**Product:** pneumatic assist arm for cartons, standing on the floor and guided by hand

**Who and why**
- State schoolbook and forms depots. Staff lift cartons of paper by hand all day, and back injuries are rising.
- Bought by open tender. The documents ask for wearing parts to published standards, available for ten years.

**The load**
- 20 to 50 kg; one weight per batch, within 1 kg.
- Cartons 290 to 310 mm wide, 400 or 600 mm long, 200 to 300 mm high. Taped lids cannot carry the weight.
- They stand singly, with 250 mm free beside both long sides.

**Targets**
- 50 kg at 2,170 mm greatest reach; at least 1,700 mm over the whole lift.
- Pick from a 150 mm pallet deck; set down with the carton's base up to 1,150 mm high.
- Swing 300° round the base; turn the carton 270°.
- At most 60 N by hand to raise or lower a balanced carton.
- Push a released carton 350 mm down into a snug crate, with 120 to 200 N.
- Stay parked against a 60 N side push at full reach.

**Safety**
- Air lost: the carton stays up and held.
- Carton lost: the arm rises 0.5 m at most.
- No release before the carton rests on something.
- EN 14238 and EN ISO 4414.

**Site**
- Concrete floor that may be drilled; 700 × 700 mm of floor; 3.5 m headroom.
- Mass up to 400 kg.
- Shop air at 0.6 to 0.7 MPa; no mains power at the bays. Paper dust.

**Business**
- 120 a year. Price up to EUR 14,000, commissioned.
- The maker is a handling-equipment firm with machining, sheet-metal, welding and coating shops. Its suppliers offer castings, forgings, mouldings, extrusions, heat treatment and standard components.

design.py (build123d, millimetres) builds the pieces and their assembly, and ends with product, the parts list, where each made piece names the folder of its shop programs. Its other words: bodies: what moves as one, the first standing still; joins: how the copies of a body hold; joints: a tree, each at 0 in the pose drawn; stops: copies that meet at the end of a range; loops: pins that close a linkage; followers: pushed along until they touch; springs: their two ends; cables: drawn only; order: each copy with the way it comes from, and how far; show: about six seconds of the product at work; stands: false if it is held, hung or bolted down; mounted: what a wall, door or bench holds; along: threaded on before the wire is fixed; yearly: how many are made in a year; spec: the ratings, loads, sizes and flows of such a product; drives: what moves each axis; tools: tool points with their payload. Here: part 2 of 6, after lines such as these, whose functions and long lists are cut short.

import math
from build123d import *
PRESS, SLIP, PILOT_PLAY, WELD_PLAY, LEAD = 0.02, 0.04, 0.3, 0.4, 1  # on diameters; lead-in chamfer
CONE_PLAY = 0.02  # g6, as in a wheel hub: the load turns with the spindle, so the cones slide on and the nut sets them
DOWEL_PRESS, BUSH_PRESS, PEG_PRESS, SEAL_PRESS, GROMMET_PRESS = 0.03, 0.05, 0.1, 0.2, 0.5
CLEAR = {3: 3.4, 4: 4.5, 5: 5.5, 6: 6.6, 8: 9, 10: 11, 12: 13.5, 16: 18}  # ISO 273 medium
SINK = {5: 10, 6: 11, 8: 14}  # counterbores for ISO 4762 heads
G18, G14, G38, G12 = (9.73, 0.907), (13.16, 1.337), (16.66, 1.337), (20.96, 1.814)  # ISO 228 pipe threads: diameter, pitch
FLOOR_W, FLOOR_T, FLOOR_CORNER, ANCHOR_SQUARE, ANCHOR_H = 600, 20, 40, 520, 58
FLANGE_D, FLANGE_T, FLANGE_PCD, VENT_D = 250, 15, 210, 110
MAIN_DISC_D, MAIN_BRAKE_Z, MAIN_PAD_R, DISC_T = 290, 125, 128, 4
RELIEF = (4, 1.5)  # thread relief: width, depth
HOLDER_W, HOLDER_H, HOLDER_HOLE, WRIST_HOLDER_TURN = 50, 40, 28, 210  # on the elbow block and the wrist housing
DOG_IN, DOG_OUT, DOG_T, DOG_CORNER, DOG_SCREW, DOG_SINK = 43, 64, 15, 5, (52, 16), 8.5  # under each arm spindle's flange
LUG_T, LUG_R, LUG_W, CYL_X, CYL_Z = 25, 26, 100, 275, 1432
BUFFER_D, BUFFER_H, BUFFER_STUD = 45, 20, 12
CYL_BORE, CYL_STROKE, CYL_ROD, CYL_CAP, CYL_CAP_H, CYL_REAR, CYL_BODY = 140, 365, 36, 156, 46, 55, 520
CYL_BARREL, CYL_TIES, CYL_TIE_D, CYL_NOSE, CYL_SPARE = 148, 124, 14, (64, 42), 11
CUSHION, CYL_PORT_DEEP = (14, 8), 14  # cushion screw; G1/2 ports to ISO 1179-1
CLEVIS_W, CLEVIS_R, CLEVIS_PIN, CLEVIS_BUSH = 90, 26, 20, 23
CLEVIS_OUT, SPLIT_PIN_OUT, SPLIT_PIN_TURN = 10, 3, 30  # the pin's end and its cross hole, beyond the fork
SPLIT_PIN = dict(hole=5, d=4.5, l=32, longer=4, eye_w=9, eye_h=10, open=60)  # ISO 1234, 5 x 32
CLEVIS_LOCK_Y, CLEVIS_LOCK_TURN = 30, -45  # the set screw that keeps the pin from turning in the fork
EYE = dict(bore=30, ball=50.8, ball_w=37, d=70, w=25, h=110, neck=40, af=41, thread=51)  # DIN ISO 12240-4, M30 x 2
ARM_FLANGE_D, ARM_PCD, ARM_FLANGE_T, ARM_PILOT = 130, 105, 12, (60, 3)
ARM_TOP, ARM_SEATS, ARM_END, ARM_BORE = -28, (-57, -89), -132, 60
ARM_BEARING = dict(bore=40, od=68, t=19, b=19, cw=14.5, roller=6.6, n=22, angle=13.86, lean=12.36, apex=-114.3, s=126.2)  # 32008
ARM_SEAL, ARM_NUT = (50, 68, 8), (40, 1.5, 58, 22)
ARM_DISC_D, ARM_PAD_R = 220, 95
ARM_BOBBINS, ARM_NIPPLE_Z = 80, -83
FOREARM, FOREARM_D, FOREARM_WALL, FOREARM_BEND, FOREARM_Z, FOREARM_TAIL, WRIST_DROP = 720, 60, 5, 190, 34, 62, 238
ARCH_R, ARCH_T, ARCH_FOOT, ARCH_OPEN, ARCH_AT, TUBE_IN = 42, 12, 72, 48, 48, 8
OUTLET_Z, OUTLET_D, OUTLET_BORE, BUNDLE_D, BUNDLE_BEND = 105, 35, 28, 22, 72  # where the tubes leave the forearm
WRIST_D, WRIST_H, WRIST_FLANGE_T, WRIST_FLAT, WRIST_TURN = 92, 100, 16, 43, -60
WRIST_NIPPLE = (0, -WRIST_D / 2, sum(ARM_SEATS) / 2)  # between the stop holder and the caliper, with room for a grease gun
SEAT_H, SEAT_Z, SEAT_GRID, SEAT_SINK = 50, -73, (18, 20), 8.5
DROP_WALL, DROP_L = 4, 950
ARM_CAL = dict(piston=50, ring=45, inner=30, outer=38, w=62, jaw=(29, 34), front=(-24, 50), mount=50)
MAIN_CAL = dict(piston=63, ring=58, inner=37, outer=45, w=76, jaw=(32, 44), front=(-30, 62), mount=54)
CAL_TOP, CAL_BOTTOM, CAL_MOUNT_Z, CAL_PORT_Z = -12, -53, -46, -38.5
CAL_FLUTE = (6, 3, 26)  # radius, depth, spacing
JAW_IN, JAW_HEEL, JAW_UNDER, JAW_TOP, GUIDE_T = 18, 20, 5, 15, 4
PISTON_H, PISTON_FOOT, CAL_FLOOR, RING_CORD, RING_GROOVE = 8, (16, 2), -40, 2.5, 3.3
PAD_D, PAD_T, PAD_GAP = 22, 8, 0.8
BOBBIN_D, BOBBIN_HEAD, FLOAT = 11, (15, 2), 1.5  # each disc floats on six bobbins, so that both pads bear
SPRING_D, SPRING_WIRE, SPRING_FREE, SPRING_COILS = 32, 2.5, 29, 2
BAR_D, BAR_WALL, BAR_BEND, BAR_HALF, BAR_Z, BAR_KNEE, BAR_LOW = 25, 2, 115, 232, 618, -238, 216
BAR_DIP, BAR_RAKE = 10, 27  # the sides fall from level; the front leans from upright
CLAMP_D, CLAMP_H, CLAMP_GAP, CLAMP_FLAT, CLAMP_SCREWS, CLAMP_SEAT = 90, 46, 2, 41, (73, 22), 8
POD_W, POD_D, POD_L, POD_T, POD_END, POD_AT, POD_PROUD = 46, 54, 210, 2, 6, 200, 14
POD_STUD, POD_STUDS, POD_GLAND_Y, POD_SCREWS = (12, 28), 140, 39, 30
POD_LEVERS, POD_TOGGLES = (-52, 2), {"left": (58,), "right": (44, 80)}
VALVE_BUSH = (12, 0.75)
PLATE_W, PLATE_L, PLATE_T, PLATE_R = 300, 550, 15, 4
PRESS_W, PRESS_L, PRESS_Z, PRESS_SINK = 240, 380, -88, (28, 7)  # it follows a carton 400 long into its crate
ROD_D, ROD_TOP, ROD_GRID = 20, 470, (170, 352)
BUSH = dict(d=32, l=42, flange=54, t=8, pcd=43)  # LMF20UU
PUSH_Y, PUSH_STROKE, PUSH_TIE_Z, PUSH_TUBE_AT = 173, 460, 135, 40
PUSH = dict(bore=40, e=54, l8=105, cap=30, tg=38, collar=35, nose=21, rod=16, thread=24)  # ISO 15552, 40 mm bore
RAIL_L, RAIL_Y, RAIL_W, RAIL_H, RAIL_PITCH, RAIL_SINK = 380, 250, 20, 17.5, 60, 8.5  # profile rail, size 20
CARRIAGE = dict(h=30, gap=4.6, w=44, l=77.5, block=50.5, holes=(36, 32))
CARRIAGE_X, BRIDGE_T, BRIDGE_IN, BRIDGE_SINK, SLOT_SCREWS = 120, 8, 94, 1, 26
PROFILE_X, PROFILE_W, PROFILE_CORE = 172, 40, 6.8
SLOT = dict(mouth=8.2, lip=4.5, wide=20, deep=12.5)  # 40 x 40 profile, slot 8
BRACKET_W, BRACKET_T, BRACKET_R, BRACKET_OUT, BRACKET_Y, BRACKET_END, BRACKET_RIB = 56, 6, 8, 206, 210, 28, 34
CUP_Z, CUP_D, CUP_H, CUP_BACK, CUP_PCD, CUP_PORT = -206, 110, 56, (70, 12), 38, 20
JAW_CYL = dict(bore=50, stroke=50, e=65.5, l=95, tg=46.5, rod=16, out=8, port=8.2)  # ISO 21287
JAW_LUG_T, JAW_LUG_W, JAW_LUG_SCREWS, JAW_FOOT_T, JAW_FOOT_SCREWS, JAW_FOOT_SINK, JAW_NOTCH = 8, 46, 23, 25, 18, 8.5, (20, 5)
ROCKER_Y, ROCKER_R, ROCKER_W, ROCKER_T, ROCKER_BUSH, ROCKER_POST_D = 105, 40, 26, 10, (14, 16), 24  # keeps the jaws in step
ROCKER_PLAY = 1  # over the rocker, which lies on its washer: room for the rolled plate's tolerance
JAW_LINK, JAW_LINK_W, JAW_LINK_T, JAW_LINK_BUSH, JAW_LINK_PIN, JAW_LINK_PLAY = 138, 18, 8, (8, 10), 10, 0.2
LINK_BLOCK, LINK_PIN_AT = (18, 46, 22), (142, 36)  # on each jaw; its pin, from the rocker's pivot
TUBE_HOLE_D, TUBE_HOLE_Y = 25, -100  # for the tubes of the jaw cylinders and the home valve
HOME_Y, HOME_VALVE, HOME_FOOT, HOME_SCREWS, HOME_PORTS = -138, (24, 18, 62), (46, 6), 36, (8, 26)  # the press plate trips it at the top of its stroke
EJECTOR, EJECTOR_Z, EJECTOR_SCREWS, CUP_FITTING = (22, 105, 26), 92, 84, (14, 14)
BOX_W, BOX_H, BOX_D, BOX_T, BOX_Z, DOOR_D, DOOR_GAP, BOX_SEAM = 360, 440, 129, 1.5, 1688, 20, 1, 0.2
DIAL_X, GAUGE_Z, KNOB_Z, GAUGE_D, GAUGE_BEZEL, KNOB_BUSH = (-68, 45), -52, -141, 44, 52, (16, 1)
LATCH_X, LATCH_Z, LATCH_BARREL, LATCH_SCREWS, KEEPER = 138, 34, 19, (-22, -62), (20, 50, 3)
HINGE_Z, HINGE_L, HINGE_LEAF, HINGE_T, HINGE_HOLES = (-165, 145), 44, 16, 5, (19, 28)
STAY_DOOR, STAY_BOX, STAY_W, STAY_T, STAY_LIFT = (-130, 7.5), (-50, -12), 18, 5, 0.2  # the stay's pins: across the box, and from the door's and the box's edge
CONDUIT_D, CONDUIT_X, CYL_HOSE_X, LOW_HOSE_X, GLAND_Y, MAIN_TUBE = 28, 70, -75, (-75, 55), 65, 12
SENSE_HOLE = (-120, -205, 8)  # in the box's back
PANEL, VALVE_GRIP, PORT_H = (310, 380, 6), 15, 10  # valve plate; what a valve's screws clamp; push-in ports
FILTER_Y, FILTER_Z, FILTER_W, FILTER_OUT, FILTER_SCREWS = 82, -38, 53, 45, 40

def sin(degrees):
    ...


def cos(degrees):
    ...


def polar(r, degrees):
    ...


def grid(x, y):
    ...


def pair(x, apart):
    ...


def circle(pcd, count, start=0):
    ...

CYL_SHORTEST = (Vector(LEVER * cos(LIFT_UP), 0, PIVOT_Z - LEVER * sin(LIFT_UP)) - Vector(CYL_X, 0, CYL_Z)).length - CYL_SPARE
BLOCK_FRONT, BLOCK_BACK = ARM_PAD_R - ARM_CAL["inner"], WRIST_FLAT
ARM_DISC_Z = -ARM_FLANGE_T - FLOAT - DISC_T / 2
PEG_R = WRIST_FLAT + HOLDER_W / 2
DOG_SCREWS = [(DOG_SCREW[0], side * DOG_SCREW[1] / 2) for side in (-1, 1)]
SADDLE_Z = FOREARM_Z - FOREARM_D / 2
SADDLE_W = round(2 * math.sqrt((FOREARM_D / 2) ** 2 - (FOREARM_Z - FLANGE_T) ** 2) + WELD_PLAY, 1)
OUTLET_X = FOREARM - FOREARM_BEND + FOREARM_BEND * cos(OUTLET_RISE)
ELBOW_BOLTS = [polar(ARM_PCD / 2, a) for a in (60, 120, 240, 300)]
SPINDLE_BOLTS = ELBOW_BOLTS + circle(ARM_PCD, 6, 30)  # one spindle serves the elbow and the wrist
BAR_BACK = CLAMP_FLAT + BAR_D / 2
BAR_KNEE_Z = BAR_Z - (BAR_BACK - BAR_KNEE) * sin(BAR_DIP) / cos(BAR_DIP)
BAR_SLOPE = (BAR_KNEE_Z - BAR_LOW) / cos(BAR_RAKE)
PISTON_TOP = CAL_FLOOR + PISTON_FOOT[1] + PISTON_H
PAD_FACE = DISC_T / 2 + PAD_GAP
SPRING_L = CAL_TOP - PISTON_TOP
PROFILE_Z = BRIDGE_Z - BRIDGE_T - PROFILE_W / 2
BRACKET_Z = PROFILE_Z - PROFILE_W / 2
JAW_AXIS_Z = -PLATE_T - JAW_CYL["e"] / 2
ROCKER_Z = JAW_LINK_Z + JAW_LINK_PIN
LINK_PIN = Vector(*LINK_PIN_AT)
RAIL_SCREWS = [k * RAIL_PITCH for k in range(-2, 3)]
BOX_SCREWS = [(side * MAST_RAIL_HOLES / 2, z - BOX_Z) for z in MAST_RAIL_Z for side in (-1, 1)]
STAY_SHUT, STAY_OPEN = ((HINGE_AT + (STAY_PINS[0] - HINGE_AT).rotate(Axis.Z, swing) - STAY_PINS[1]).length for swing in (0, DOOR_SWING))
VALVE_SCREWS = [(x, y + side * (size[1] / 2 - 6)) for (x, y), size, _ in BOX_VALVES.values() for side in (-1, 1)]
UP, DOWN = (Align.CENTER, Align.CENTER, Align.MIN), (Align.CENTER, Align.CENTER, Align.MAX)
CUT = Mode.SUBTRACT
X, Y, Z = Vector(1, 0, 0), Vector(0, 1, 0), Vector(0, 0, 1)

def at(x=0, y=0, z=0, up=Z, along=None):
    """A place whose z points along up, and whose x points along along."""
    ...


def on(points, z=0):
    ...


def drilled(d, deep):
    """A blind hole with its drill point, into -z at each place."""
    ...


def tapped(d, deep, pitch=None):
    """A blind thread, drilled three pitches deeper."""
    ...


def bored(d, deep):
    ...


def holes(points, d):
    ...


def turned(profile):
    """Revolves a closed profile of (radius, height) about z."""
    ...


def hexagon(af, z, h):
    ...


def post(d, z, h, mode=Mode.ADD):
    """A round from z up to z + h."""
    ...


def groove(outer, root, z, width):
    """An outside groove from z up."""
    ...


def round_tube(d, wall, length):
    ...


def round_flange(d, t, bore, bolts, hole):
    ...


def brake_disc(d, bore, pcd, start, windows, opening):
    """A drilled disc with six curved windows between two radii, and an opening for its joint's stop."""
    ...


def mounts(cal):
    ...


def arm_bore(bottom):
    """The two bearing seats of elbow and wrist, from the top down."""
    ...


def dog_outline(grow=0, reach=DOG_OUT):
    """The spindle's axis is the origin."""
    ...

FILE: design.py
ARM_NUT_Z = ARM_SEATS[1] - ARM_BEARING["t"] - ARM_NUT[3]
ARM_RELIEF_Z = ARM_SEATS[1] - ARM_BEARING["t"] - 1


def arm_spindle_profile():
    r, seat, land, pilot = ARM_FLANGE_D / 2, (ARM_BEARING["bore"] - CONE_PLAY) / 2, ARM_SEAL[0] / 2, ARM_PILOT[0] / 2
    shoulder, disc = ARM_SEATS[0] + ARM_BEARING["t"], ARM_DISC_Z - DISC_T / 2
    return [(0, ARM_END), (seat - 1.5, ARM_END), (seat, ARM_END + 1.5), (seat, shoulder), (land - 0.5, shoulder), (land, shoulder + 1.5), (land, disc),
            (pilot - 0.5, disc), (pilot, disc + 0.5), (pilot, -ARM_FLANGE_T), (r - 0.5, -ARM_FLANGE_T), (r, 0.5 - ARM_FLANGE_T), (r, -0.5), (r - 0.5, 0), (pilot, 0), (pilot, ARM_PILOT[1] - LEAD), (pilot - LEAD, ARM_PILOT[1]), (0, ARM_PILOT[1])]


def make_arm_spindle():
    with BuildPart() as spindle:
        turned(arm_spindle_profile())
        groove(ARM_NUT[0], ARM_NUT[0] - 2 * RELIEF[1], ARM_RELIEF_Z, RELIEF[0])
        for places, d in ((SPINDLE_BOLTS, 10), (circle(ARM_BOBBINS, 6, 30), 6)):
            with on(places):
                bored(d, ARM_FLANGE_T)
        with on(DOG_SCREWS):
            CounterBoreHole(CLEAR[8] / 2, SINK[8] / 2, DOG_SINK, ARM_FLANGE_T)
    return spindle.part


def make_arm_disc():
    return brake_disc(ARM_DISC_D, ARM_PILOT[0] + 1, ARM_BOBBINS, 30, (ARM_FLANGE_D / 2 + 1, ARM_PAD_R - PAD_D / 2 - 6), dog_outline(1, DOG_OUT + 6))


def make_elbow_flange():
    with BuildPart() as flange:
        add(round_flange(ARM_FLANGE_D, FLANGE_T, ARM_PILOT[0] + WELD_PLAY, ELBOW_BOLTS, CLEAR[10]))
        with Locations((0, 0, SADDLE_Z)):
            Box(ARM_FLANGE_D + 2, SADDLE_W, FLANGE_T, align=UP, mode=CUT)  # the forearm lies in this slot
    return flange.part


def make_tube_flange():
    return round_flange(ARM_FLANGE_D, FLANGE_T, FOREARM_D + WELD_PLAY, circle(ARM_PCD, 6), CLEAR[10])


def make_forearm_arch():
    foot = FLANGE_T - FOREARM_Z
    with BuildPart() as arch:
        with BuildSketch():
            with BuildLine():
                left, right = polar(ARCH_R, 188), polar(ARCH_R, -8)
                Polyline(left, (-ARCH_FOOT / 2, foot), (ARCH_FOOT / 2, foot), right)
                ThreePointArc(right, (0, ARCH_R), left)
            make_face()
            Circle((FOREARM_D + WELD_PLAY) / 2, mode=CUT)
            Rectangle(ARCH_OPEN, FOREARM_Z, align=(Align.CENTER, Align.MAX), mode=CUT)
        extrude(amount=ARCH_T)
    return arch.part


FOREARM_END = FLANGE_T - TUBE_IN - WRIST_DROP


def make_forearm():
    with BuildPart() as arm:
        with BuildLine() as path:
            FilletPolyline((-FOREARM_TAIL, 0, FOREARM_Z), (FOREARM, 0, FOREARM_Z), (FOREARM, 0, FOREARM_END), radius=FOREARM_BEND)
        with BuildSketch(Plane((-FOREARM_TAIL, 0, FOREARM_Z), z_dir=X)):
            Circle(FOREARM_D / 2)
            Circle(FOREARM_D / 2 - FOREARM_WALL, mode=CUT)
        sweep(path=path.line)
        with Locations(at(OUTLET_X, FOREARM_D / 2, OUTLET_Z - WRIST_DROP, up=Y)):
            bored(OUTLET_D, FOREARM_D / 2)
    return arm.part


def wrist_housing_profile():
    r, flange, bottom = WRIST_D / 2, ARM_FLANGE_D / 2, ARM_TOP - WRIST_H
    return [(flange - 0.5, bottom), (flange, bottom + 0.5), (flange, bottom + WRIST_FLANGE_T - LEAD), (flange - LEAD, bottom + WRIST_FLANGE_T), (r, bottom + WRIST_FLANGE_T),
            (r, ARM_TOP - 0.5), (r - 0.5, ARM_TOP), *arm_bore(bottom)]


def make_wrist_housing():
    with BuildPart() as housing:
        turned(wrist_housing_profile())
        with Locations(Rot(0, 0, WRIST_HOLDER_TURN) * Pos(PEG_R, 0, ARM_TOP)):
            Box(HOLDER_W, HOLDER_W, HOLDER_H, align=DOWN, mode=CUT)  # flat for the stop holder
        with Locations((WRIST_FLAT, 0, SEAT_Z)):
            Box(WRIST_D, WRIST_D, SEAT_H + 2, align=(Align.MIN, Align.CENTER, Align.CENTER), mode=CUT)  # flat for the caliper seat
        with on(circle(ARM_PCD, 6, 30), ARM_TOP - WRIST_H + WRIST_FLANGE_T):
            bored(10, WRIST_FLANGE_T)
        with Locations(*[at(WRIST_FLAT, y, SEAT_Z + z, up=X) for y, z in grid(*SEAT_GRID)]):
            tapped(6, 8)
        with Locations(at(*WRIST_NIPPLE, up=-Y)):
            bored(6, (WRIST_D - ARM_BORE) / 2 + 1)  # grease nipple
    return housing.part


SEAT_T = BLOCK_FRONT - WRIST_FLAT


def make_caliper_seat():
    with BuildPart() as seat:
        Box(ARM_CAL["w"], SEAT_H, SEAT_T, align=UP)
        with on([(x, ARM_DISC_Z + CAL_MOUNT_Z - SEAT_Z) for x in mounts(ARM_CAL)], SEAT_T):
            bored(6, SEAT_T)
        with on(grid(*SEAT_GRID), SEAT_T):
            CounterBoreHole(CLEAR[6] / 2, SINK[6] / 2, SEAT_SINK)
    return seat.part


def make_drop_tube():
    with BuildPart() as tube:
        add(round_tube(FOREARM_D, DROP_WALL, DROP_L))
        with Locations(*[at(FOREARM_D / 2, 0, EJECTOR_Z + side * EJECTOR_SCREWS / 2 - FLANGE_T + TUBE_IN, up=X) for side in (-1, 1)]):
            bored(4, DROP_WALL + 1)
    return tube.part


# ---------------------------------------------------------------- brake caliper
def caliper_outline(cal, inner):
    r, deep, apart = CAL_FLUTE
    with BuildSketch() as outline:
        with Locations((-inner, 0)):
            Rectangle(inner + cal["outer"], cal["w"], align=(Align.MIN, Align.CENTER))
        fillet(outline.vertices(), 1)
        holes([(cal["outer"] + r - deep, side * apart / 2) for side in (-1, 1)], 2 * r)
    return outline.sketch


def caliper_body(cal):
    """The main body is tapped for its hanger; the smaller one is screwed on right through."""
    with BuildPart() as body:
        with BuildSketch(Plane.XY.offset(CAL_BOTTOM)):
            add(caliper_outline(cal, cal["inner"]))
        extrude(amount=CAL_TOP - CAL_BOTTOM)
        with Locations((0, 0, CAL_TOP)):
            bored(cal["piston"], CAL_TOP - CAL_FLOOR)
            Cone(cal["piston"] / 2, cal["piston"] / 2 + LEAD, LEAD, align=DOWN, mode=CUT)
        with on(pair(*cal["jaw"]), CAL_TOP):
            tapped(6, 14)
        with on(pair(*cal["front"]), CAL_TOP):
            tapped(4, 10)
        with Locations(*[at(cal["outer"], y, CAL_MOUNT_Z, up=X) for y in mounts(cal)]):
            if cal is MAIN_CAL:
                tapped(8, 20)
            else:
                bored(CLEAR[6], cal["inner"] + cal["outer"])
        with Locations(at(cal["outer"], 0, CAL_PORT_Z, up=X)):
            tapped(G18[0], 8, G18[1])
            drilled(3, cal["outer"] - cal["piston"] / 2 + 1)
    return body.part


def caliper_jaw(cal):
    foot = CAL_TOP + GUIDE_T
    with BuildPart() as jaw:
        with BuildSketch(Plane.XY.offset(foot)):
            add(caliper_outline(cal, JAW_IN))
        extrude(amount=JAW_TOP - foot)
        with Locations((JAW_HEEL, 0, JAW_UNDER)):
            Box(cal["w"], cal["w"], JAW_TOP, align=(Align.MAX, Align.CENTER, Align.MAX), mode=CUT)  # the throat for the disc
        with Locations((0, 0, PAD_FACE + PAD_T)):
            bored(PAD_D + 0.2, PAD_T)
        with on(pair(*cal["jaw"]), JAW_TOP):
            CounterBoreHole(CLEAR[6] / 2, SINK[6] / 2, 6.5)
    return jaw.part


def pad_guide(cal):
    with BuildPart() as guide:
        with BuildSketch():
            add(caliper_outline(cal, cal["inner"]))
            Circle(PAD_D / 2 + 0.2, mode=CUT)
            holes(pair(*cal["jaw"]), CLEAR[6])
            holes(pair(*cal["front"]), CLEAR[4])
        extrude(amount=GUIDE_T)
    return guide.part


RING_Z = PISTON_TOP - PISTON_H / 2


def ring_root(cal):
    return cal["piston"] - 2 * 0.85 * RING_CORD


def piston_profile(cal):
    r, foot, stem, low, top = cal["piston"] / 2 - 0.05, PISTON_FOOT[0] / 2, PAD_D / 2, CAL_FLOOR + PISTON_FOOT[1], -PAD_FACE - PAD_T
    return [(0, CAL_FLOOR), (foot, CAL_FLOOR), (foot, low), (r - 0.5, low), (r, low + 0.5), (r, PISTON_TOP - 0.5), (r - 0.5, PISTON_TOP), (stem, PISTON_TOP), (stem, top - 0.3), (stem - 0.3, top), (0, top)]


def brake_piston(cal):
    with BuildPart() as piston:
        turned(piston_profile(cal))
        groove(cal["piston"], ring_root(cal), RING_Z - RING_GROOVE / 2, RING_GROOVE)
    return piston.part


def make_caliper_body():
    return caliper_body(ARM_CAL)


def make_main_caliper_body():
    return caliper_body(MAIN_CAL)


def make_caliper_jaw():
    return caliper_jaw(ARM_CAL)


def make_main_caliper_jaw():
    return caliper_jaw(MAIN_CAL)


def make_pad_guide():
    return pad_guide(ARM_CAL)


def make_main_pad_guide():
    return pad_guide(MAIN_CAL)


def make_brake_piston():
    return brake_piston(ARM_CAL)


def make_main_brake_piston():
    return brake_piston(MAIN_CAL)


def make_brake_spring():
    return round_tube(SPRING_D, SPRING_WIRE, SPRING_L)


# ---------------------------------------------------------------- handlebar and pods
def handlebar_corners(side):
    low = BAR_KNEE - BAR_SLOPE * sin(BAR_RAKE)
    return [(0, BAR_BACK, BAR_Z), (side * BAR_HALF, BAR_BACK, BAR_Z), (side * BAR_HALF, BAR_KNEE, BAR_KNEE_Z), (side * BAR_HALF, low, BAR_LOW), (0, low, BAR_LOW)]


def handlebar(side):
    corners = handlebar_corners(side)
    with BuildPart() as bar:
        with BuildLine() as path:
            corners, last = [Vector(c) for c in corners], Vector(corners[0])
            for a, b, c in zip(corners, corners[1:], corners[2:]):
                into, out = (b - a).normalized(), (c - b).normalized()
                leg = BAR_BEND * math.tan(math.radians(into.get_angle(out) / 2))
                Line(last, b - into * leg)
                TangentArc(b - into * leg, last := b + out * leg, tangent=into)
            Line(last, corners[-1])
        with BuildSketch(Plane(corners[0], z_dir=X * side)):
            Circle(BAR_D / 2)
            Circle(BAR_D / 2 - BAR_WALL, mode=CUT)
        sweep(path=path.line)
    return bar.part


def make_right_handlebar():
    return handlebar(1)


def make_left_handlebar():
    return handlebar(-1)


def clamp_half(reach):
    """Half a collar on the +y side of the drop tube."""
    with BuildSketch() as outline:
        Circle(CLAMP_D / 2)
        Circle(FOREARM_D / 2, mode=CUT)
        with Locations((0, CLAMP_GAP / 2)):
            Rectangle(CLAMP_D, reach - CLAMP_GAP / 2, align=(Align.CENTER, Align.MIN), mode=Mode.INTERSECT)
    return outline.sketch


def make_clamp_saddle():
    with BuildPart() as saddle:
        extrude(clamp_half(CLAMP_FLAT), amount=CLAMP_H / 2, both=True)
        with Locations(*[at(x, CLAMP_GAP / 2, z, up=-Y) for x, z in grid(*CLAMP_SCREWS)]):
            tapped(6, 9)
    return saddle.part


def make_clamp_cap():
    with BuildPart() as cap:
        extrude(clamp_half(CLAMP_D), amount=CLAMP_H / 2, both=True)
        with Locations(*[at(x, CLAMP_D / 2, z, up=Y) for x, z in grid(*CLAMP_SCREWS)]):
            Hole(CLEAR[6] / 2)
        with BuildSketch(Plane.XZ.offset(-CLAMP_SEAT)):  # the screw heads' seats run out to the side
            with Locations(*grid(CLAMP_D, CLAMP_SCREWS[1])):
                SlotCenterToCenter(CLAMP_D - CLAMP_SCREWS[0], SINK[6])
        extrude(amount=-CLAMP_D, mode=CUT)
    return cap.part


def pod_shell(switches):
    """A channel: its face lies on z = 0, its sides rise along +z, its length runs along y."""
    with BuildPart() as shell:
        with BuildSketch(Plane.XZ):
            for inset, mode in ((0, Mode.ADD), (POD_T, CUT)):
                with Locations((0, inset)):
                    RectangleRounded(POD_W - 2 * inset, 2 * POD_D, 2 * POD_T - inset, align=(Align.CENTER, Align.MIN), mode=mode)
            Rectangle(POD_W, POD_D, align=(Align.CENTER, Align.MIN), mode=Mode.INTERSECT)
        extrude(amount=POD_L / 2, both=True)
        with on([(0, y) for y in switches], POD_T):
            bored(VALVE_BUSH[0] + 0.4, POD_T)
    return shell.part


def make_left_pod():
    return pod_shell(POD_LEVERS + POD_TOGGLES["left"])


def make_right_pod():
    return pod_shell(POD_LEVERS + POD_TOGGLES["right"])


def pod_end(gland):
    with BuildPart() as end:
        with BuildSketch() as outline:
            with Locations((0, POD_T)):
                Rectangle(POD_W - 2 * POD_T, POD_D - POD_T, align=(Align.CENTER, Align.MIN))
            fillet(outline.vertices().group_by(Axis.Y)[0], POD_T + 0.5)
            if gland:
                holes([(0, POD_GLAND_Y)], 20)  # M20 x 1.5
        extrude(amount=POD_END)
        with Locations(*[at(side * POD_SCREWS / 2, POD_D, POD_END / 2, up=Y) for side in (-1, 1)]):
            tapped(3, 8)
    return end.part


def make_pod_top():
    return pod_end(True)


def make_pod_bottom():
    return pod_end(False)


POD_LID_SCREWS = grid(POD_SCREWS, POD_L - POD_END)


def make_pod_lid():
    with BuildPart() as lid:
        with BuildSketch():
            RectangleRounded(POD_W, POD_L, 2)
            holes(POD_LID_SCREWS, CLEAR[3])
        extrude(amount=POD_T)
    return lid.part


def make_pod_stud():
    with BuildPart() as stud:
        Cylinder(POD_STUD[0] / 2, POD_STUD[1], align=UP)
    return stud.part


# ---------------------------------------------------------------- gripper
PUSH_AT = [(0, side * PUSH_Y) for side in (-1, 1)]
JAW_FEET = pair(0, JAW_FOOT_SCREWS)
HOME_FEET = [(side * HOME_SCREWS / 2, HOME_Y) for side in (-1, 1)]


def make_upper_plate():
    with BuildPart() as plate:
        with BuildSketch():
            RectangleRounded(PLATE_W, PLATE_L, PLATE_R)
            holes(circle(ARM_PCD, 6, 30), 10)
            holes([(0, TUBE_HOLE_Y)], TUBE_HOLE_D)
            holes([(0, ROCKER_Y)], 8)
            with Locations(*grid(*ROD_GRID)):
                Circle(BUSH["d"] / 2 + 0.2, mode=CUT)  # the bushes are lined up on the rods, then screwed fast
                holes(circle(BUSH["pcd"], 4, 45), 5)
            with Locations(*PUSH_AT):
                Circle(PUSH["collar"] / 2 + 0.2, mode=CUT)
                holes(grid(PUSH["tg"], PUSH["tg"]), CLEAR[6])
        extrude(amount=-PLATE_T)
        with Locations(*[at(x, side * RAIL_Y, -PLATE_T, up=-Z) for x in RAIL_SCREWS for side in (-1, 1)]):
            tapped(5, 9)
        with Locations(*[at(x, y, -PLATE_T, up=-Z) for x, y in HOME_FEET]):
            tapped(4, 8)
        with on(JAW_FEET):
            bored(6, PLATE_T)
    return plate.part


def make_press_plate():
    with BuildPart() as plate:
        with BuildSketch():
            RectangleRounded(PRESS_W, PRESS_L, PLATE_R)
        extrude(amount=-PLATE_T)
        with Locations(*[at(x, y, -PLATE_T, up=-Z) for x, y in PUSH_AT]):
            CounterBoreHole(CLEAR[12] / 2, PRESS_SINK[0] / 2, PRESS_SINK[1])
        with Locations(*[at(x, y, -PLATE_T, up=-Z) for x, y in grid(*ROD_GRID)]):
            CounterBoreHole(CLEAR[8] / 2, SINK[8] / 2, 8)
    return plate.part


ROD_L = ROD_TOP - PRESS_Z


def make_guide_rod():
    with BuildPart() as rod:
        Cylinder(ROD_D / 2, ROD_L, align=UP)
        chamfer(rod.edges().filter_by(GeomType.CIRCLE), LEAD)
        with Locations(at(up=-Z)):
            tapped(8, 18)
    return rod.part


def make_carriage_bridge():
    with BuildPart() as bridge:
        with BuildSketch():
            with Locations((BRIDGE_IN, 0)):
                RectangleRounded(PROFILE_X + PROFILE_W / 2 - BRIDGE_IN, CARRIAGE["w"] + 6, 2, align=(Align.MIN, Align.CENTER))
            holes([(CARRIAGE_X + x, y) for x, y in grid(*CARRIAGE["holes"])], CLEAR[5])
            holes([(PROFILE_X, side * SLOT_SCREWS / 2) for side in (-1, 1)], CLEAR[6])
        extrude(amount=-BRIDGE_T)
        with Locations(*[at(CARRIAGE_X + x, y, -BRIDGE_T, up=-Z) for x, y in grid(*CARRIAGE["holes"])]):
            bored(SINK[5], BRIDGE_SINK)
    return bridge.part


def make_jaw_profile():
    half, mouth, wide = PROFILE_W / 2, SLOT["mouth"] / 2, SLOT["wide"] / 2
    lip, floor = half - SLOT["lip"], half - SLOT["deep"]
    slot = [(half, mouth), (lip, mouth), (lip, wide), (wide + 3, wide), (floor, floor - 3)]
    with BuildPart() as profile:
        with BuildSketch():
            RectangleRounded(PROFILE_W, PROFILE_W, 3)
            with PolarLocations(0, 4):
                Polygon(*slot, *[(x, -y) for x, y in slot[::-1]], align=None, mode=CUT)
            Circle(PROFILE_CORE / 2, mode=CUT)
        extrude(amount=PLATE_L / 2, both=True)
        with Locations(at(0, -half, up=-Y)):
            Box(PROFILE_W, *JAW_NOTCH, align=DOWN, mode=CUT)  # room for the piston rod's screw
    return profile.part


BRACKET_LEG, BRACKET_DROP = BRACKET_OUT - PROFILE_X + PROFILE_W / 2, BRACKET_Z - CUP_Z


def make_cup_bracket():
    """The outside of the bend is the origin: the cup's leg lies on z = 0 along +x, the profile's leg rises along +z."""
    with BuildPart() as bracket:
        with BuildSketch(Plane.XZ):
            for inset, mode in ((0, Mode.ADD), (BRACKET_T, CUT)):
                with Locations((inset, inset)):
                    RectangleRounded(3 * BRACKET_DROP, 3 * BRACKET_LEG, BRACKET_R + BRACKET_T - inset, align=Align.MIN, mode=mode)
            Rectangle(BRACKET_DROP + BRACKET_END, BRACKET_LEG, align=Align.MIN, mode=Mode.INTERSECT)
        extrude(amount=BRACKET_W / 2, both=True)
        fillet(bracket.edges().filter_by(Axis.Z).group_by(Axis.X)[-1], BRACKET_END - 4)
        with Locations((BRACKET_DROP, 0, BRACKET_T)):
            bored(CUP_PORT - 2, BRACKET_T)
            with on(circle(CUP_PCD, 4, 45)):
                bored(CLEAR[5], BRACKET_T)
        with Locations(*[at(0, side * SLOT_SCREWS / 2, BRACKET_OUT - PROFILE_X, up=-X) for side in (-1, 1)]):
            bored(CLEAR[6], BRACKET_T)
    return bracket.part


def make_bracket_rib():
    with BuildPart() as rib:
        with BuildSketch():
            Polygon((BRACKET_R, 0), (BRACKET_RIB, 0), (BRACKET_RIB, 4), (4, BRACKET_RIB), (0, BRACKET_RIB), (0, BRACKET_R), align=None)
        extrude(amount=GUIDE_T)
    return rib.part


def make_jaw_lug():
    """The cylinder's axis is the origin."""
    low = PROFILE_Z - JAW_AXIS_Z
    with BuildPart() as lug:
        with BuildSketch():
            Polygon((-JAW_LUG_W / 2, low - 11), (JAW_LUG_W / 2, low - 11), (JAW_LUG_W / 2, low + 11), (14, 14), (-14, 14), (-JAW_LUG_W / 2, low + 11), align=None)
            Circle(CLEAR[10] / 2, mode=CUT)
            holes([(side * JAW_LUG_SCREWS / 2, low) for side in (-1, 1)], CLEAR[6])
        extrude(amount=JAW_LUG_T)
    return lug.part


def make_jaw_cylinder_foot():
    """Both cylinders stand on it, back to back."""
    with BuildPart() as foot:
        Box(JAW_CYL["e"] - 0.5, JAW_CYL["e"], JAW_FOOT_T, align=UP)
        with on(grid(JAW_CYL["tg"], JAW_CYL["tg"]), JAW_FOOT_T):
            bored(6, JAW_FOOT_T)
        with Locations(*[at(x, -JAW_CYL["e"] / 2, JAW_FOOT_T / 2, up=-Y) for _, x in JAW_FEET]):
            CounterBoreHole(CLEAR[6] / 2, SINK[6] / 2, JAW_FOOT_SINK, JAW_CYL["e"])
    return foot.part


def make_jaw_rocker():
    with BuildPart() as rocker:
        with BuildSketch():
            SlotCenterToCenter(2 * ROCKER_R, ROCKER_W)
            Circle(ROCKER_BUSH[1] / 2, mode=CUT)
            holes(circle(2 * ROCKER_R, 2), 6)
        extrude(amount=ROCKER_T)
    return rocker.part


def rocker_post_profile():
    """It stands on z = 0; the journal is at its far end."""
    r, journal, hole, end = ROCKER_POST_D / 2, ROCKER_BUSH[0] / 2, CLEAR[8] / 2, -PLATE_T - ROCKER_Z
    shoulder = end - ROCKER_T - ROCKER_PLAY
    return [(hole, end), (journal - 0.5, end), (journal, end - 0.5), (journal, shoulder), (r, shoulder), (r, 0), (hole, 0)]


def make_rocker_post():
    with BuildPart() as part:
        turned(rocker_post_profile())
    return part.part


def make_jaw_link():
    with BuildPart() as link:
        with BuildSketch():
            SlotCenterToCenter(JAW_LINK, JAW_LINK_W)
            holes(circle(JAW_LINK, 2), JAW_LINK_BUSH[1])
        extrude(amount=JAW_LINK_T)
    return link.part


LINK_PIN_IN = PROFILE_X - PROFILE_W / 2 - LINK_PIN.X


def make_link_block():
    """It lies against the profile at x = 0; the link lies on z = 0."""
    with BuildPart() as block:
        Box(*LINK_BLOCK, align=(Align.MAX, Align.CENTER, Align.MAX))
        with Locations((-LINK_PIN_IN, 0, 0)):
            tapped(6, 13)
        with Locations(*[at(0, y, -LINK_BLOCK[2] / 2, up=X) for _, y in pair(0, SLOT_SCREWS)]):
            bored(CLEAR[6], LINK_BLOCK[0])
    return block.part


# ---------------------------------------------------------------- control box
def tray(deep):
    """A folded tray: its floor lies on z = 0 and its four walls rise along +z. The corners are relieved."""
    bend = 2 * BOX_T
    with BuildPart() as folded:
        for plane, across, along in ((Plane.XZ, BOX_W, BOX_H), (Plane.YZ, BOX_H, BOX_W)):
            with BuildSketch(plane) as section:
                for inset, mode in ((0, Mode.ADD), (BOX_T, CUT)):
                    with Locations((0, inset)):
                        RectangleRounded(across - 2 * inset, 2 * deep, bend - inset, align=(Align.CENTER, Align.MIN), mode=mode)
                Rectangle(across, deep, align=(Align.CENTER, Align.MIN), mode=Mode.INTERSECT)
            extrude(amount=along / 2 - bend, both=True)
            with BuildSketch(plane):
                with Locations(*[(side * (across - BOX_T) / 2, bend) for side in (-1, 1)]):
                    Rectangle(BOX_T, deep - bend, align=(Align.CENTER, Align.MIN))
            extrude(amount=along / 2 - BOX_T - BOX_SEAM, both=True)
    return folded.part

# Holes in the trays: (x, y) in the floor; (along the wall, height) in a wall; then the diameter
HINGE_SCREWS = [z + side * HINGE_HOLES[1] / 2 for z in HINGE_Z for side in (-1, 1)]
HINGE_INSET = (HINGE_HOLES[0] - DOOR_GAP) / 2
BOX_HOLES = {"floor": [*[(x, y, CLEAR[8]) for x, y in BOX_SCREWS], SENSE_HOLE],
             "+y": [(CONDUIT_X, GLAND_Y, 40.4), (CYL_HOSE_X, GLAND_Y, 25.4)],
             "-y": [*[(x, GLAND_Y, 20.4) for x in LOW_HOSE_X], (STAY_BOX[0], BOX_D + STAY_BOX[1], CLEAR[6])],
             "-x": [(y, BOX_D - HINGE_INSET, CLEAR[4]) for y in HINGE_SCREWS],
             "+x": [(FILTER_Z, FILTER_Y + side * FILTER_SCREWS / 2, CLEAR[5]) for side in (-1, 1)]}
DOOR_HOLES = {"floor": [*[(-x, GAUGE_Z, GAUGE_D + 0.4) for x in DIAL_X], *[(-x, KNOB_Z, KNOB_BUSH[0] + 0.4) for x in DIAL_X],
                        (-LATCH_X, LATCH_Z, LATCH_BARREL + 0.4), *[(-LATCH_X, LATCH_Z + y, CLEAR[4]) for y in LATCH_SCREWS]],
              "+x": [(y, DOOR_D - HINGE_INSET, CLEAR[4]) for y in HINGE_SCREWS],
              "-y": [(-STAY_DOOR[0], DOOR_D - STAY_DOOR[1], CLEAR[6])]}


def pierced_tray(deep, table):
    with BuildPart() as part:
        add(tray(deep))
        for wall, rows in table.items():
            for u, v, d in rows:
                place = {"floor": at(u, v, 0, up=-Z), "+y": at(u, BOX_H / 2, v, up=Y), "-y": at(u, -BOX_H / 2, v, up=-Y), "+x": at(BOX_W / 2, u, v, up=X), "-x": at(-BOX_W / 2, u, v, up=-X)}[wall]
                with Locations(place):
                    bored(d, BOX_T)
    return part.part


def make_control_box():
    return pierced_tray(BOX_D, BOX_HOLES)


def make_door():
    return pierced_tray(DOOR_D, DOOR_HOLES)


def make_keeper():
    with BuildPart() as keeper:  # the latch's tongue turns in behind it
        Box(*KEEPER, align=UP)
    return keeper.part


def make_door_stay():
    """It turns on the door's pin, at the origin; the far end of its slot meets the box's pin and stops the door."""
    slot, end = BOBBIN_D + 0.4, STAY_OPEN - 0.2
    with BuildPart() as stay:
        with BuildSketch():
            SlotCenterPoint(((end + 4) / 2, 0), (0, 0), STAY_W)
            Circle(slot / 2, mode=CUT)
            SlotCenterPoint(((STAY_SHUT - 3 + end) / 2, 0), (end, 0), slot, mode=CUT)
        extrude(amount=STAY_T)
    return stay.part


def make_valve_plate():
    with BuildPart() as plate:
        with BuildSketch():
            RectangleRounded(*PANEL[:2], 6)
            holes(BOX_SCREWS, CLEAR[8])
            holes(VALVE_SCREWS, 4)
        extrude(amount=PANEL[2])
    return plate.part


# ---------------------------------------------------------------- bought: fasteners
CAP_HEAD = {3: (5.5, 2.5), 4: (7, 3), 5: (8.5, 4), 6: (10, 5), 8: (13, 6), 10: (16, 8), 12: (18, 10)}  # ISO 4762: head, key
BUTTON_HEAD = {4: (7.6, 2.2, 2.5), 6: (10.5, 3.3, 4)}  # ISO 7380: head, height, key


def make_cap_screw(d, length):
    head, key = CAP_HEAD[d]
    with BuildPart() as screw:
        turned([(0, -length), (0.45 * d, -length), (d / 2, 0.05 * d - length), (d / 2, 0), (head / 2, 0), (head / 2, 0.9 * d), (head / 2 - 0.1 * d, d), (0, d)])
        with BuildSketch(Plane.XY.offset(d)):
            RegularPolygon(key / 2, 6, major_radius=False)
        extrude(amount=-0.55 * d, mode=CUT)
    return screw.part


def make_button_screw(d, length):
    head, high, key = BUTTON_HEAD[d]
    with BuildPart() as screw:
        turned([(0, -length), (0.4 * d, -length), (d / 2, 0.1 * d - length), (d / 2, 0), (head / 2, 0), (head / 2, 0.15 * high), (0.4 * head, 0.65 * high), (0.26 * head, high), (0, high)])
        with BuildSketch(Plane.XY.offset(high)):
            RegularPolygon(key / 2, 6, major_radius=False)
        extrude(amount=-0.6 * high, mode=CUT)
    return screw.part


def make_set_screw(d, length):
    with BuildPart() as screw:
        turned([(0, -length), (d / 3, -length), (d / 2, d / 6 - length), (d / 2, 0), (0, 0)])
        with BuildSketch():
            RegularPolygon(d / 4, 6, major_radius=False)
        extrude(amount=-d / 2, mode=CUT)
    return screw.part


def make_nut(d, af, h):
    with BuildPart() as nut:
        hexagon(af, 0, h)
        with BuildSketch(Plane.XZ):
            Polygon((d / 2, 0), (0.49 * af, 0), (0.6 * af, 0.06 * af), (0.6 * af, h - 0.06 * af), (0.49 * af, h), (d / 2, h), align=None)
        revolve(axis=Axis.Z, mode=Mode.INTERSECT)
    return nut.part


def make_ring(bore, od, h):
    return round_tube(od, (od - bore) / 2, h)


def make_dowel(d, length):
    with BuildPart() as dowel:
        Cylinder(d / 2, length, align=UP)
        chamfer(dowel.edges().filter_by(GeomType.CIRCLE), 0.1 * d)
    return dowel.part


def make_anchor():
    with BuildPart() as stud:  # only what stands above the floor
        Cylinder(16 / 2, ANCHOR_H, align=UP)
        chamfer(stud.edges().sort_by(Axis.Z)[-1], 1.5)
    return stud.part


def make_ring_nut(d, pitch, od, h):
    """Turned by a face spanner, and locked by screws, from its outer face on z = 0."""
    with BuildPart() as nut:
        turned([(d / 2, 0), (od / 2 - 1, 0), (od / 2, 1), (od / 2, h - 3), (od / 2 - 3, h), (d / 2, h)])
        with Locations(*[at(x, y, up=-Z) for x, y in circle((d + od) / 2, 4)]):
            bored((od - d) / 4, 6)
        with Locations(*[at(x, y, up=-Z) for x, y in circle((d + od) / 2, 4, 45)]):
            bored((od - d) / 6, 3)  # the locking screws' sockets
    return nut.part


def make_shoulder_screw():
    """The shoulder's end lies on z = 0."""
    r = JAW_LINK_BUSH[0] / 2
    with BuildPart() as screw:
        turned([(0, -11), (2.4, -11), (3, -10.4), (3, 0), (r, 0), (r, JAW_LINK_PIN), (6.5, JAW_LINK_PIN), (6.5, JAW_LINK_PIN + 5), (6, JAW_LINK_PIN + 5.5), (0, JAW_LINK_PIN + 5.5)])
        with BuildSketch(Plane.XY.offset(JAW_LINK_PIN + 5.5)):
            RegularPolygon(2, 6, major_radius=False)
        extrude(amount=-3.3, mode=CUT)
    return screw.part


def make_slot_nut():
    with BuildPart() as nut:
        with BuildSketch(Plane.YZ):
            half = [(3.9, 1.2), (3.9, 0), (6.75, 0), (6.75, -4), (4.35, -6.4)]
            Polygon(*half, *[(-x, y) for x, y in half[::-1]], align=None)
        extrude(amount=11, both=True)
        Cylinder(6 / 2, 20, mode=CUT)
    return nut.part


def make_clevis_pin():
    with BuildPart() as part:
        post(CLEVIS_PIN + 10, 0, 5)
        post(CLEVIS_PIN, -CLEVIS_W - CLEVIS_OUT, CLEVIS_W + CLEVIS_OUT)
        chamfer(part.edges().sort_by(Axis.Z)[0], LEAD)
        with Locations(at(z=-CLEVIS_W - SPLIT_PIN_OUT, up=X)):
            Cylinder(SPLIT_PIN["hole"] / 2, 2 * CLEVIS_PIN, mode=CUT)
    return part.part


def make_split_pin():
    """The eye's foot lies on z = 0; the legs run down through the clevis pin, and are opened along x."""
    d, turn = SPLIT_PIN["d"], SPLIT_PIN["open"]
    gap = 0.01 * d
    r, h = (SPLIT_PIN["eye_w"] - d) / 2 + gap, SPLIT_PIN["eye_h"] - SPLIT_PIN["eye_w"] / 2  # inside of the eye, and its centre
    r_foot = (h * h + gap * gap - r * r) / (2 * (r - gap))
    x, z = (r_foot + gap) * r / (r_foot + r), r_foot * h / (r_foot + r)
    with BuildPart() as pin:
        for side, length in ((1, SPLIT_PIN["l"] + SPLIT_PIN["longer"]), (-1, SPLIT_PIN["l"])):
            with BuildSketch() as section:  # half-round wire, the flat inside
                Circle(d / 2)
                with Locations((side * (gap - d), 0)):
                    Rectangle(2 * d, 2 * d, mode=CUT)
            knee, tail = (side * (gap + d - d * cos(turn)), -CLEVIS_PIN - d * sin(turn)), length - CLEVIS_PIN - d * math.radians(turn)
            with BuildLine(Plane.XZ) as leg:
                Line((side * gap, 0), (side * gap, -CLEVIS_PIN))
                TangentArc((side * gap, -CLEVIS_PIN), knee, tangent=(0, -1))
                Line(knee, (knee[0] + side * tail * sin(turn), knee[1] - tail * cos(turn)))
            sweep(section.sketch, path=leg.line)
        with BuildLine(Plane.XZ) as eye_line:
            foot = TangentArc((-gap, 0), (-x, z), tangent=(0, 1))
            eye = TangentArc((-x, z), (x, z), tangent=foot % 1)
            TangentArc((x, z), (gap, 0), tangent=eye % 1)
        sweep(section.sketch, path=eye_line.line)
    return pin.part


# ---------------------------------------------------------------- bought: bearings, seals, buffers
def make_taper_cup(od, cw, angle, apex, **_):
    slope = math.tan(math.radians(angle))
    with BuildPart() as cup:
        turned([(0.08 - apex * slope, 0), (od / 2 - 1, 0), (od / 2, 1), (od / 2, cw), (0.08 + (cw - apex) * slope, cw)])
    return cup.part


def make_taper_cone(bore, od, t, b, roller, n, angle, lean, apex, s, **_):
    half, long = math.radians(angle - lean), 0.68 * b
    slope = math.tan(math.radians(lean) - half)
    low, high = t - 0.87 * b, t - 0.19 * b
    r_low, r_high = (low - apex) * slope + 0.1, (high - apex) * slope + 0.1
    with BuildPart() as cone:
        turned([(bore / 2, t - b), (r_low + 0.12 * roller, t - b), (r_low + 0.12 * roller, low), (r_low, low), (r_high, high), (r_high + 0.35 * roller, high), (r_high + 0.35 * roller, t), (bore / 2 + 1, t), (bore / 2, t - 1)])
        with Locations(*[Rot(0, 0, 360 * k / n) * Pos(0, 0, apex) * Rot(0, lean, 0) * Pos(0, 0, s) for k in range(n)]):
            Cone((s - long / 2) * math.tan(half), (s + long / 2) * math.tan(half), long)
    return cone.part


def make_ball_outer(bore, od, w):
    with BuildPart() as ring:
        r = bore / 2 + 0.32 * (od - bore) / 2
        turned([(r + 0.05, 0.5), (od / 2 - 4, 0.5), (od / 2 - 4, 0), (od / 2 - 1, 0), (od / 2, 1), (od / 2, w - 1), (od / 2 - 1, w), (od / 2 - 4, w), (od / 2 - 4, w - 0.5), (r + 0.05, w - 0.5),
                (r + 0.05, 0.7 * w), (r - 1.45, w / 2), (r + 0.05, 0.3 * w)])
    return ring.part


def make_ball_inner(bore, od, w):
    with BuildPart() as ring:
        r = bore / 2 + 0.32 * (od - bore) / 2
        turned([(bore / 2 + 0.6, 0), (r, 0), (r, 0.3 * w), (r - 1.5, w / 2), (r, 0.7 * w), (r, w), (bore / 2 + 0.6, w), (bore / 2, w - 0.6), (bore / 2, 0.6)])
    return ring.part


def make_shaft_seal(bore, od, w):
    r, wall, od = bore / 2, 0.2 * w, od + SEAL_PRESS
    with BuildPart() as seal:
        turned([(od / 2, 0), (od / 2, w), (r + 1, w), (r + 1, 0.6 * w), (r, 0.3 * w), (r + 1, 0.1 * w), (r + 1 + wall, 0.1 * w), (r + 1 + wall, w - wall), (od / 2 - wall, w - wall), (od / 2 - wall, 0)])
    return seal.part


def make_o_ring(cal):
    with BuildPart() as ring:
        Torus((cal["piston"] + ring_root(cal)) / 4, RING_CORD / 2)
    return ring.part


def make_brake_pad():
    with BuildPart() as pad:
        Cylinder(PAD_D / 2, PAD_T, align=UP)
        chamfer(pad.edges().sort_by(Axis.Z)[-1], 0.5)
    return pad.part


def make_grease_nipple():
    with BuildPart() as nipple:
        hexagon(7, 0, 3)
        turned([(0, -5.5), (3, -5.5), (3, 3), (2.2, 5.5), (3.25, 7.5), (3.25, 8.5), (2, 10.5), (0, 10.5)])
    return nipple.part


def make_angle_nipple():
    """Its head points along +x."""
    with BuildPart() as nipple:
        Box(9, 9, 12, align=UP)
        post(6, -5.5, 5.5)
        with Locations(at(4.5, 0, 7.5, up=X)):
            Cylinder(2.2, 4, align=UP)
        with Locations((10, 0, 7.5)):
            Sphere(3.25)
    return nipple.part


def make_buffer():
    with BuildPart() as buffer:
        Cylinder(BUFFER_D / 2, BUFFER_H, align=UP)
        fillet(buffer.edges().sort_by(Axis.Z)[-1], 2)
        post(8, -BUFFER_STUD, BUFFER_STUD)
    return buffer.part


def make_ball_bush():
    with BuildPart() as bush:
        post(BUSH["d"], BUSH["t"] - BUSH["l"], BUSH["l"])
        chamfer(bush.edges().sort_by(Axis.Z)[0], 0.6)
        post(BUSH["flange"], 0, BUSH["t"])
        with on(circle(BUSH["pcd"], 4, 45), BUSH["t"]):
            CounterBoreHole(CLEAR[5] / 2, 4.5, 5, BUSH["t"])
        Cylinder(ROD_D / 2 + 0.02, 2 * BUSH["l"], mode=CUT)
    return bush.part


def rail_section(play):
    w, waist, h = RAIL_W / 2 + play, 0.365 * RAIL_W + play, RAIL_H
    half = [(w, -play), (w, 0.45 * h), (waist, 0.58 * h), (waist, 0.68 * h), (w, 0.8 * h), (w, 0.95 * h + play), (w - 0.05 * h, h + play)]
    with BuildSketch(Plane.YZ) as section:
        Polygon(*half, *[(-y, z) for y, z in half[::-1]], align=None)
    return section.sketch


def make_rail():
    with BuildPart() as rail:
        extrude(rail_section(0), amount=RAIL_L / 2, both=True)
        with on([(k * RAIL_PITCH, 0) for k in range(-3, 4)], RAIL_H):
            CounterBoreHole(3, 4.75, RAIL_SINK)
    return rail.part


def make_carriage():
    c = CARRIAGE
    with BuildPart() as carriage:
        with Locations((0, 0, c["gap"])):
            Box(c["block"], c["w"], c["h"] - c["gap"], align=UP)
            Box(c["l"], c["w"] - 1.5, c["h"] - c["gap"] - 1.5, align=UP)  # end caps
        extrude(rail_section(0.1), amount=c["l"], both=True, mode=CUT)
        with on(grid(*c["holes"]), c["h"]):
            bored(5, 6)
    return carriage.part


def make_profile_cap():
    with BuildPart() as cap:
        with BuildSketch():
            RectangleRounded(PROFILE_W, PROFILE_W, 3)
        extrude(amount=4)
        chamfer(cap.edges().group_by(Axis.Z)[-1], LEAD)
        post(PROFILE_CORE + PEG_PRESS, -10, 10)
    return cap.part


# ---------------------------------------------------------------- bought: cylinders
CYL_FRONT = CYL_REAR + CYL_BODY
CYL_PORTS = (CYL_REAR + CYL_CAP_H / 2, CYL_FRONT - CYL_CAP_H / 2)
CYL_TIE = (CYL_REAR + CYL_CAP_H / 2, CYL_BODY - CYL_CAP_H)


CLEVIS_LOCK = Rot(0, -CLEVIS_LOCK_TURN, 0) * at(CLEVIS_R, CLEVIS_LOCK_Y, up=X)


CUSHIONS = [at(CYL_CAP / 8, -CYL_CAP / 2, z, up=-Y) for z in CYL_PORTS]


def cylinder_cap(z, cushion):
    with Locations((0, 0, z)):
        Box(CYL_CAP, CYL_CAP, CYL_CAP_H)
    with Locations(at(CYL_CAP / 2, 0, z, up=X)):
        bored(G12[0], CYL_PORT_DEEP)
    with Locations(cushion):
        bored(10, CUSHION[1])
    with on(grid(CYL_TIES, CYL_TIES), CYL_TIE[0]):
        Cylinder(CYL_TIE_D / 2, CYL_TIE[1], align=UP, mode=CUT)


def make_lift_cylinder_foot():
    with BuildPart() as foot:
        cylinder_cap(CYL_PORTS[0], CUSHIONS[0])
        with Locations((0, 0, CYL_REAR)):
            Box(CYL_CAP - 6, CYL_CAP - 6, 14, align=DOWN)
        with BuildSketch(Plane.XZ):
            Polygon(polar(CLEVIS_R, -40), (CYL_CAP / 2 - 10, CYL_REAR - 14), (10 - CYL_CAP / 2, CYL_REAR - 14), polar(CLEVIS_R, 220), align=None)
            Circle(CLEVIS_R)
            Circle((CLEVIS_PIN + SLIP) / 2, mode=CUT)
        extrude(amount=CLEVIS_W / 2, both=True)
        with Locations((0, 0, CYL_REAR - 14)):
            Box(CYL_CAP, LUG_T + 1, CYL_CAP, align=DOWN, mode=CUT)
        with Locations(CLEVIS_LOCK * Pos(0, 0, 1)):
            bored(6, CLEVIS_R)
    return foot.part


def make_cushion_screw():
    with BuildPart() as screw:
        post(10, -CUSHION[1], CUSHION[1])
        post(CUSHION[0], 0, 4)
        chamfer(screw.edges().sort_by(Axis.Z)[-1], 0.8)
        with BuildSketch(Plane.XY.offset(4)):
            RegularPolygon(2.5, 6, major_radius=False)
        extrude(amount=-4, mode=CUT)
    return screw.part


def make_lift_cylinder_barrel():
    with BuildPart() as barrel:
        with BuildSketch(Plane.XY.offset(CYL_REAR + CYL_CAP_H)):
            Circle(CYL_BARREL / 2)
            Circle(CYL_BORE / 2, mode=CUT)
        extrude(amount=CYL_BODY - 2 * CYL_CAP_H)
    return barrel.part


def make_lift_cylinder_tie():
    with BuildPart() as tie:
        post(CYL_TIE_D, *CYL_TIE)
    return tie.part


def make_lift_cylinder_head():
    with BuildPart() as head:
        cylinder_cap(CYL_PORTS[1], CUSHIONS[1])
        post(CYL_NOSE[0] + 18, CYL_FRONT, 12)
        post(CYL_NOSE[0], CYL_FRONT, CYL_NOSE[1])
        with on(grid(CYL_TIES, CYL_TIES), CYL_FRONT):
            Cylinder(10, 5, align=UP)  # tie rod nuts
        post(CYL_ROD + 0.1, CYL_FRONT - CYL_CAP_H, 2 * CYL_CAP_H, CUT)
    return head.part


ROD_THREAD = (CYL_SHORTEST - EYE["h"] - 21, CYL_SHORTEST - EYE["h"] + 40)


def make_lift_cylinder_rod():
    """Drawn fully in."""
    low = CYL_REAR + CYL_CAP_H
    with BuildPart() as rod:
        post(CYL_BORE - 0.2, low + 0.1, CYL_BODY - 2 * CYL_CAP_H - CYL_STROKE - 0.2)
        post(CYL_ROD, low + 1, ROD_THREAD[0] - low - 1)
        post(EYE["bore"], ROD_THREAD[0], ROD_THREAD[1] - ROD_THREAD[0])
        chamfer(rod.edges().sort_by(Axis.Z)[-1], 1.5)
    return rod.part


def make_rod_eye():
    e = EYE
    with BuildPart() as eye:
        with Locations(at(up=Y)):
            Cylinder(e["d"] / 2, e["w"])
        with Locations((0, 0, -e["h"])):
            Cylinder(e["neck"] / 2, e["h"] - e["d"] / 2 - 6, align=UP)
        with Locations((0, 0, -e["d"] / 2 - 6)):
            Cone(e["neck"] / 2, e["w"] / 2 - 1, 12, align=UP)
        hexagon(e["af"], -e["h"], 15)
        Sphere(e["ball"] / 2 + 0.03, mode=CUT)
        post(e["bore"], -e["h"], e["thread"], CUT)
    return eye.part


def make_rod_eye_ball():
    with BuildPart() as ball:
        Sphere(EYE["ball"] / 2, rotation=(90, 0, 0))
        Box(EYE["d"], EYE["ball_w"], EYE["d"], mode=Mode.INTERSECT)
        Cylinder(EYE["bore"] / 2, EYE["d"], rotation=(90, 0, 0), mode=CUT)
    return ball.part


PUSH_BODY = PUSH["l8"] + PUSH_STROKE
PUSH_PORTS = (PUSH["cap"] / 2, PUSH_BODY - PUSH["cap"] / 2)
PUSH_TIP = PRESS_Z - PLATE_T


def make_press_cylinder():
    """The front face lies on z = 0, the rod points down, the ports face +y."""
    p = PUSH
    with BuildPart() as body:
        with Locations(*[(0, 0, z) for z in PUSH_PORTS]):
            Box(p["e"], p["e"], p["cap"])
        fillet(body.edges().filter_by(Axis.Z), 5)
        with BuildSketch(Plane.XY.offset(p["cap"])):
            RectangleRounded(p["e"] - 4, p["e"] - 4, 8)
            with PolarLocations(p["e"] / 2 - 2, 4):
                Rectangle(3, 20, mode=CUT)
            Circle(p["bore"] / 2, mode=CUT)
        extrude(amount=PUSH_BODY - 2 * p["cap"])
        post(p["collar"], -p["nose"], p["nose"])
        post(p["rod"] + 0.1, -p["nose"], p["nose"] + p["cap"], CUT)
        with Locations(*[at(x, y, z, up=up) for x, y in grid(p["tg"], p["tg"]) for z, up in ((0, -Z), (PUSH_BODY, Z))]):
            bored(6, 16)
        with Locations(*[at(0, p["e"] / 2, z, up=Y) for z in PUSH_PORTS]):
            bored(G14[0], 10)
    return body.part


def make_press_cylinder_rod():
    p, top = PUSH, PUSH_BODY - PUSH["cap"] - 0.1
    with BuildPart() as rod:
        post(p["bore"] - 0.2, p["cap"] + PUSH_STROKE + 0.1, top - p["cap"] - PUSH_STROKE - 0.1)
        post(p["rod"], PUSH_TIP + p["thread"], top - PUSH_TIP - p["thread"])
        post(12, PUSH_TIP, p["thread"])
        chamfer(rod.edges().sort_by(Axis.Z)[0], 0.8)
    return rod.part


def make_jaw_cylinder():
    """The rear face lies on z = 0, the rod points up, the ports face +y."""
    c = JAW_CYL
    with BuildPart() as body:
        with BuildSketch():
            RectangleRounded(c["e"], c["e"], 6.5)
            holes(grid(c["tg"], c["tg"]), 6.8)
        extrude(amount=c["l"])
        post(c["bore"], 2 * c["port"], c["l"] - 4 * c["port"], CUT)
        post(c["rod"] + 0.1, 2 * c["port"], c["l"], CUT)
        with Locations(*[at(0, c["e"] / 2, z, up=Y) for z in (c["port"], c["l"] - c["port"])]):
            bored(G18[0], 7.5)
    return body.part


def make_jaw_cylinder_rod():
    """Drawn fully in."""
    c = JAW_CYL
    with BuildPart() as rod:
        post(c["bore"] - 0.2, 2 * c["port"] + 0.1, c["l"] - 4 * c["port"] - c["stroke"] - 0.2)
        post(c["rod"], 2 * c["port"] + 1, c["l"] + c["out"] - 2 * c["port"] - 1)
        post(10, c["l"] + c["out"] - 16, 16, CUT)
    return rod.part


# ---------------------------------------------------------------- bought: air parts
def make_fitting(thread, tube):
    """A straight push-in fitting; its thread points to -z."""
    with BuildPart() as fitting:
        hexagon(max(tube + 6, 12), 0, 5)
        turned([(0, -6), (thread / 2, -6), (thread / 2, 0), (tube / 2 + 2.8, 0), (tube / 2 + 2.8, 17), (tube / 2 + 1, 17), (tube / 2 + 1, 18), (tube / 2 + 2.5, 18), (tube / 2 + 2.5, 20), (0, 20)])
        post(tube, 4, 16, CUT)
        post(0.7 * tube, -6, 10, CUT)
    return fitting.part


def make_elbow_fitting(thread, tube):
    """A push-in elbow; the tube comes from +x."""
    with BuildPart() as fitting:
        hexagon(thread + 3, 0, 5)
        post(thread, -7, 7)
        post(tube + 5, 5, tube + 10)
        with Locations(at(0, 0, tube + 7, up=X)):
            Cylinder(tube / 2 + 2.4, tube + 16, align=UP)
        with Locations(at(tube + 16, 0, tube + 7, up=X)):
            bored(tube, tube + 16)
        post(tube - 3, -7, tube + 14, CUT)
    return fitting.part


def make_flow_control():
    with BuildPart() as control:
        add(make_elbow_fitting(G14[0], 6))
        post(7, 21, 3)  # lock nut
        post(8, 24, 5)  # needle
    return control.part
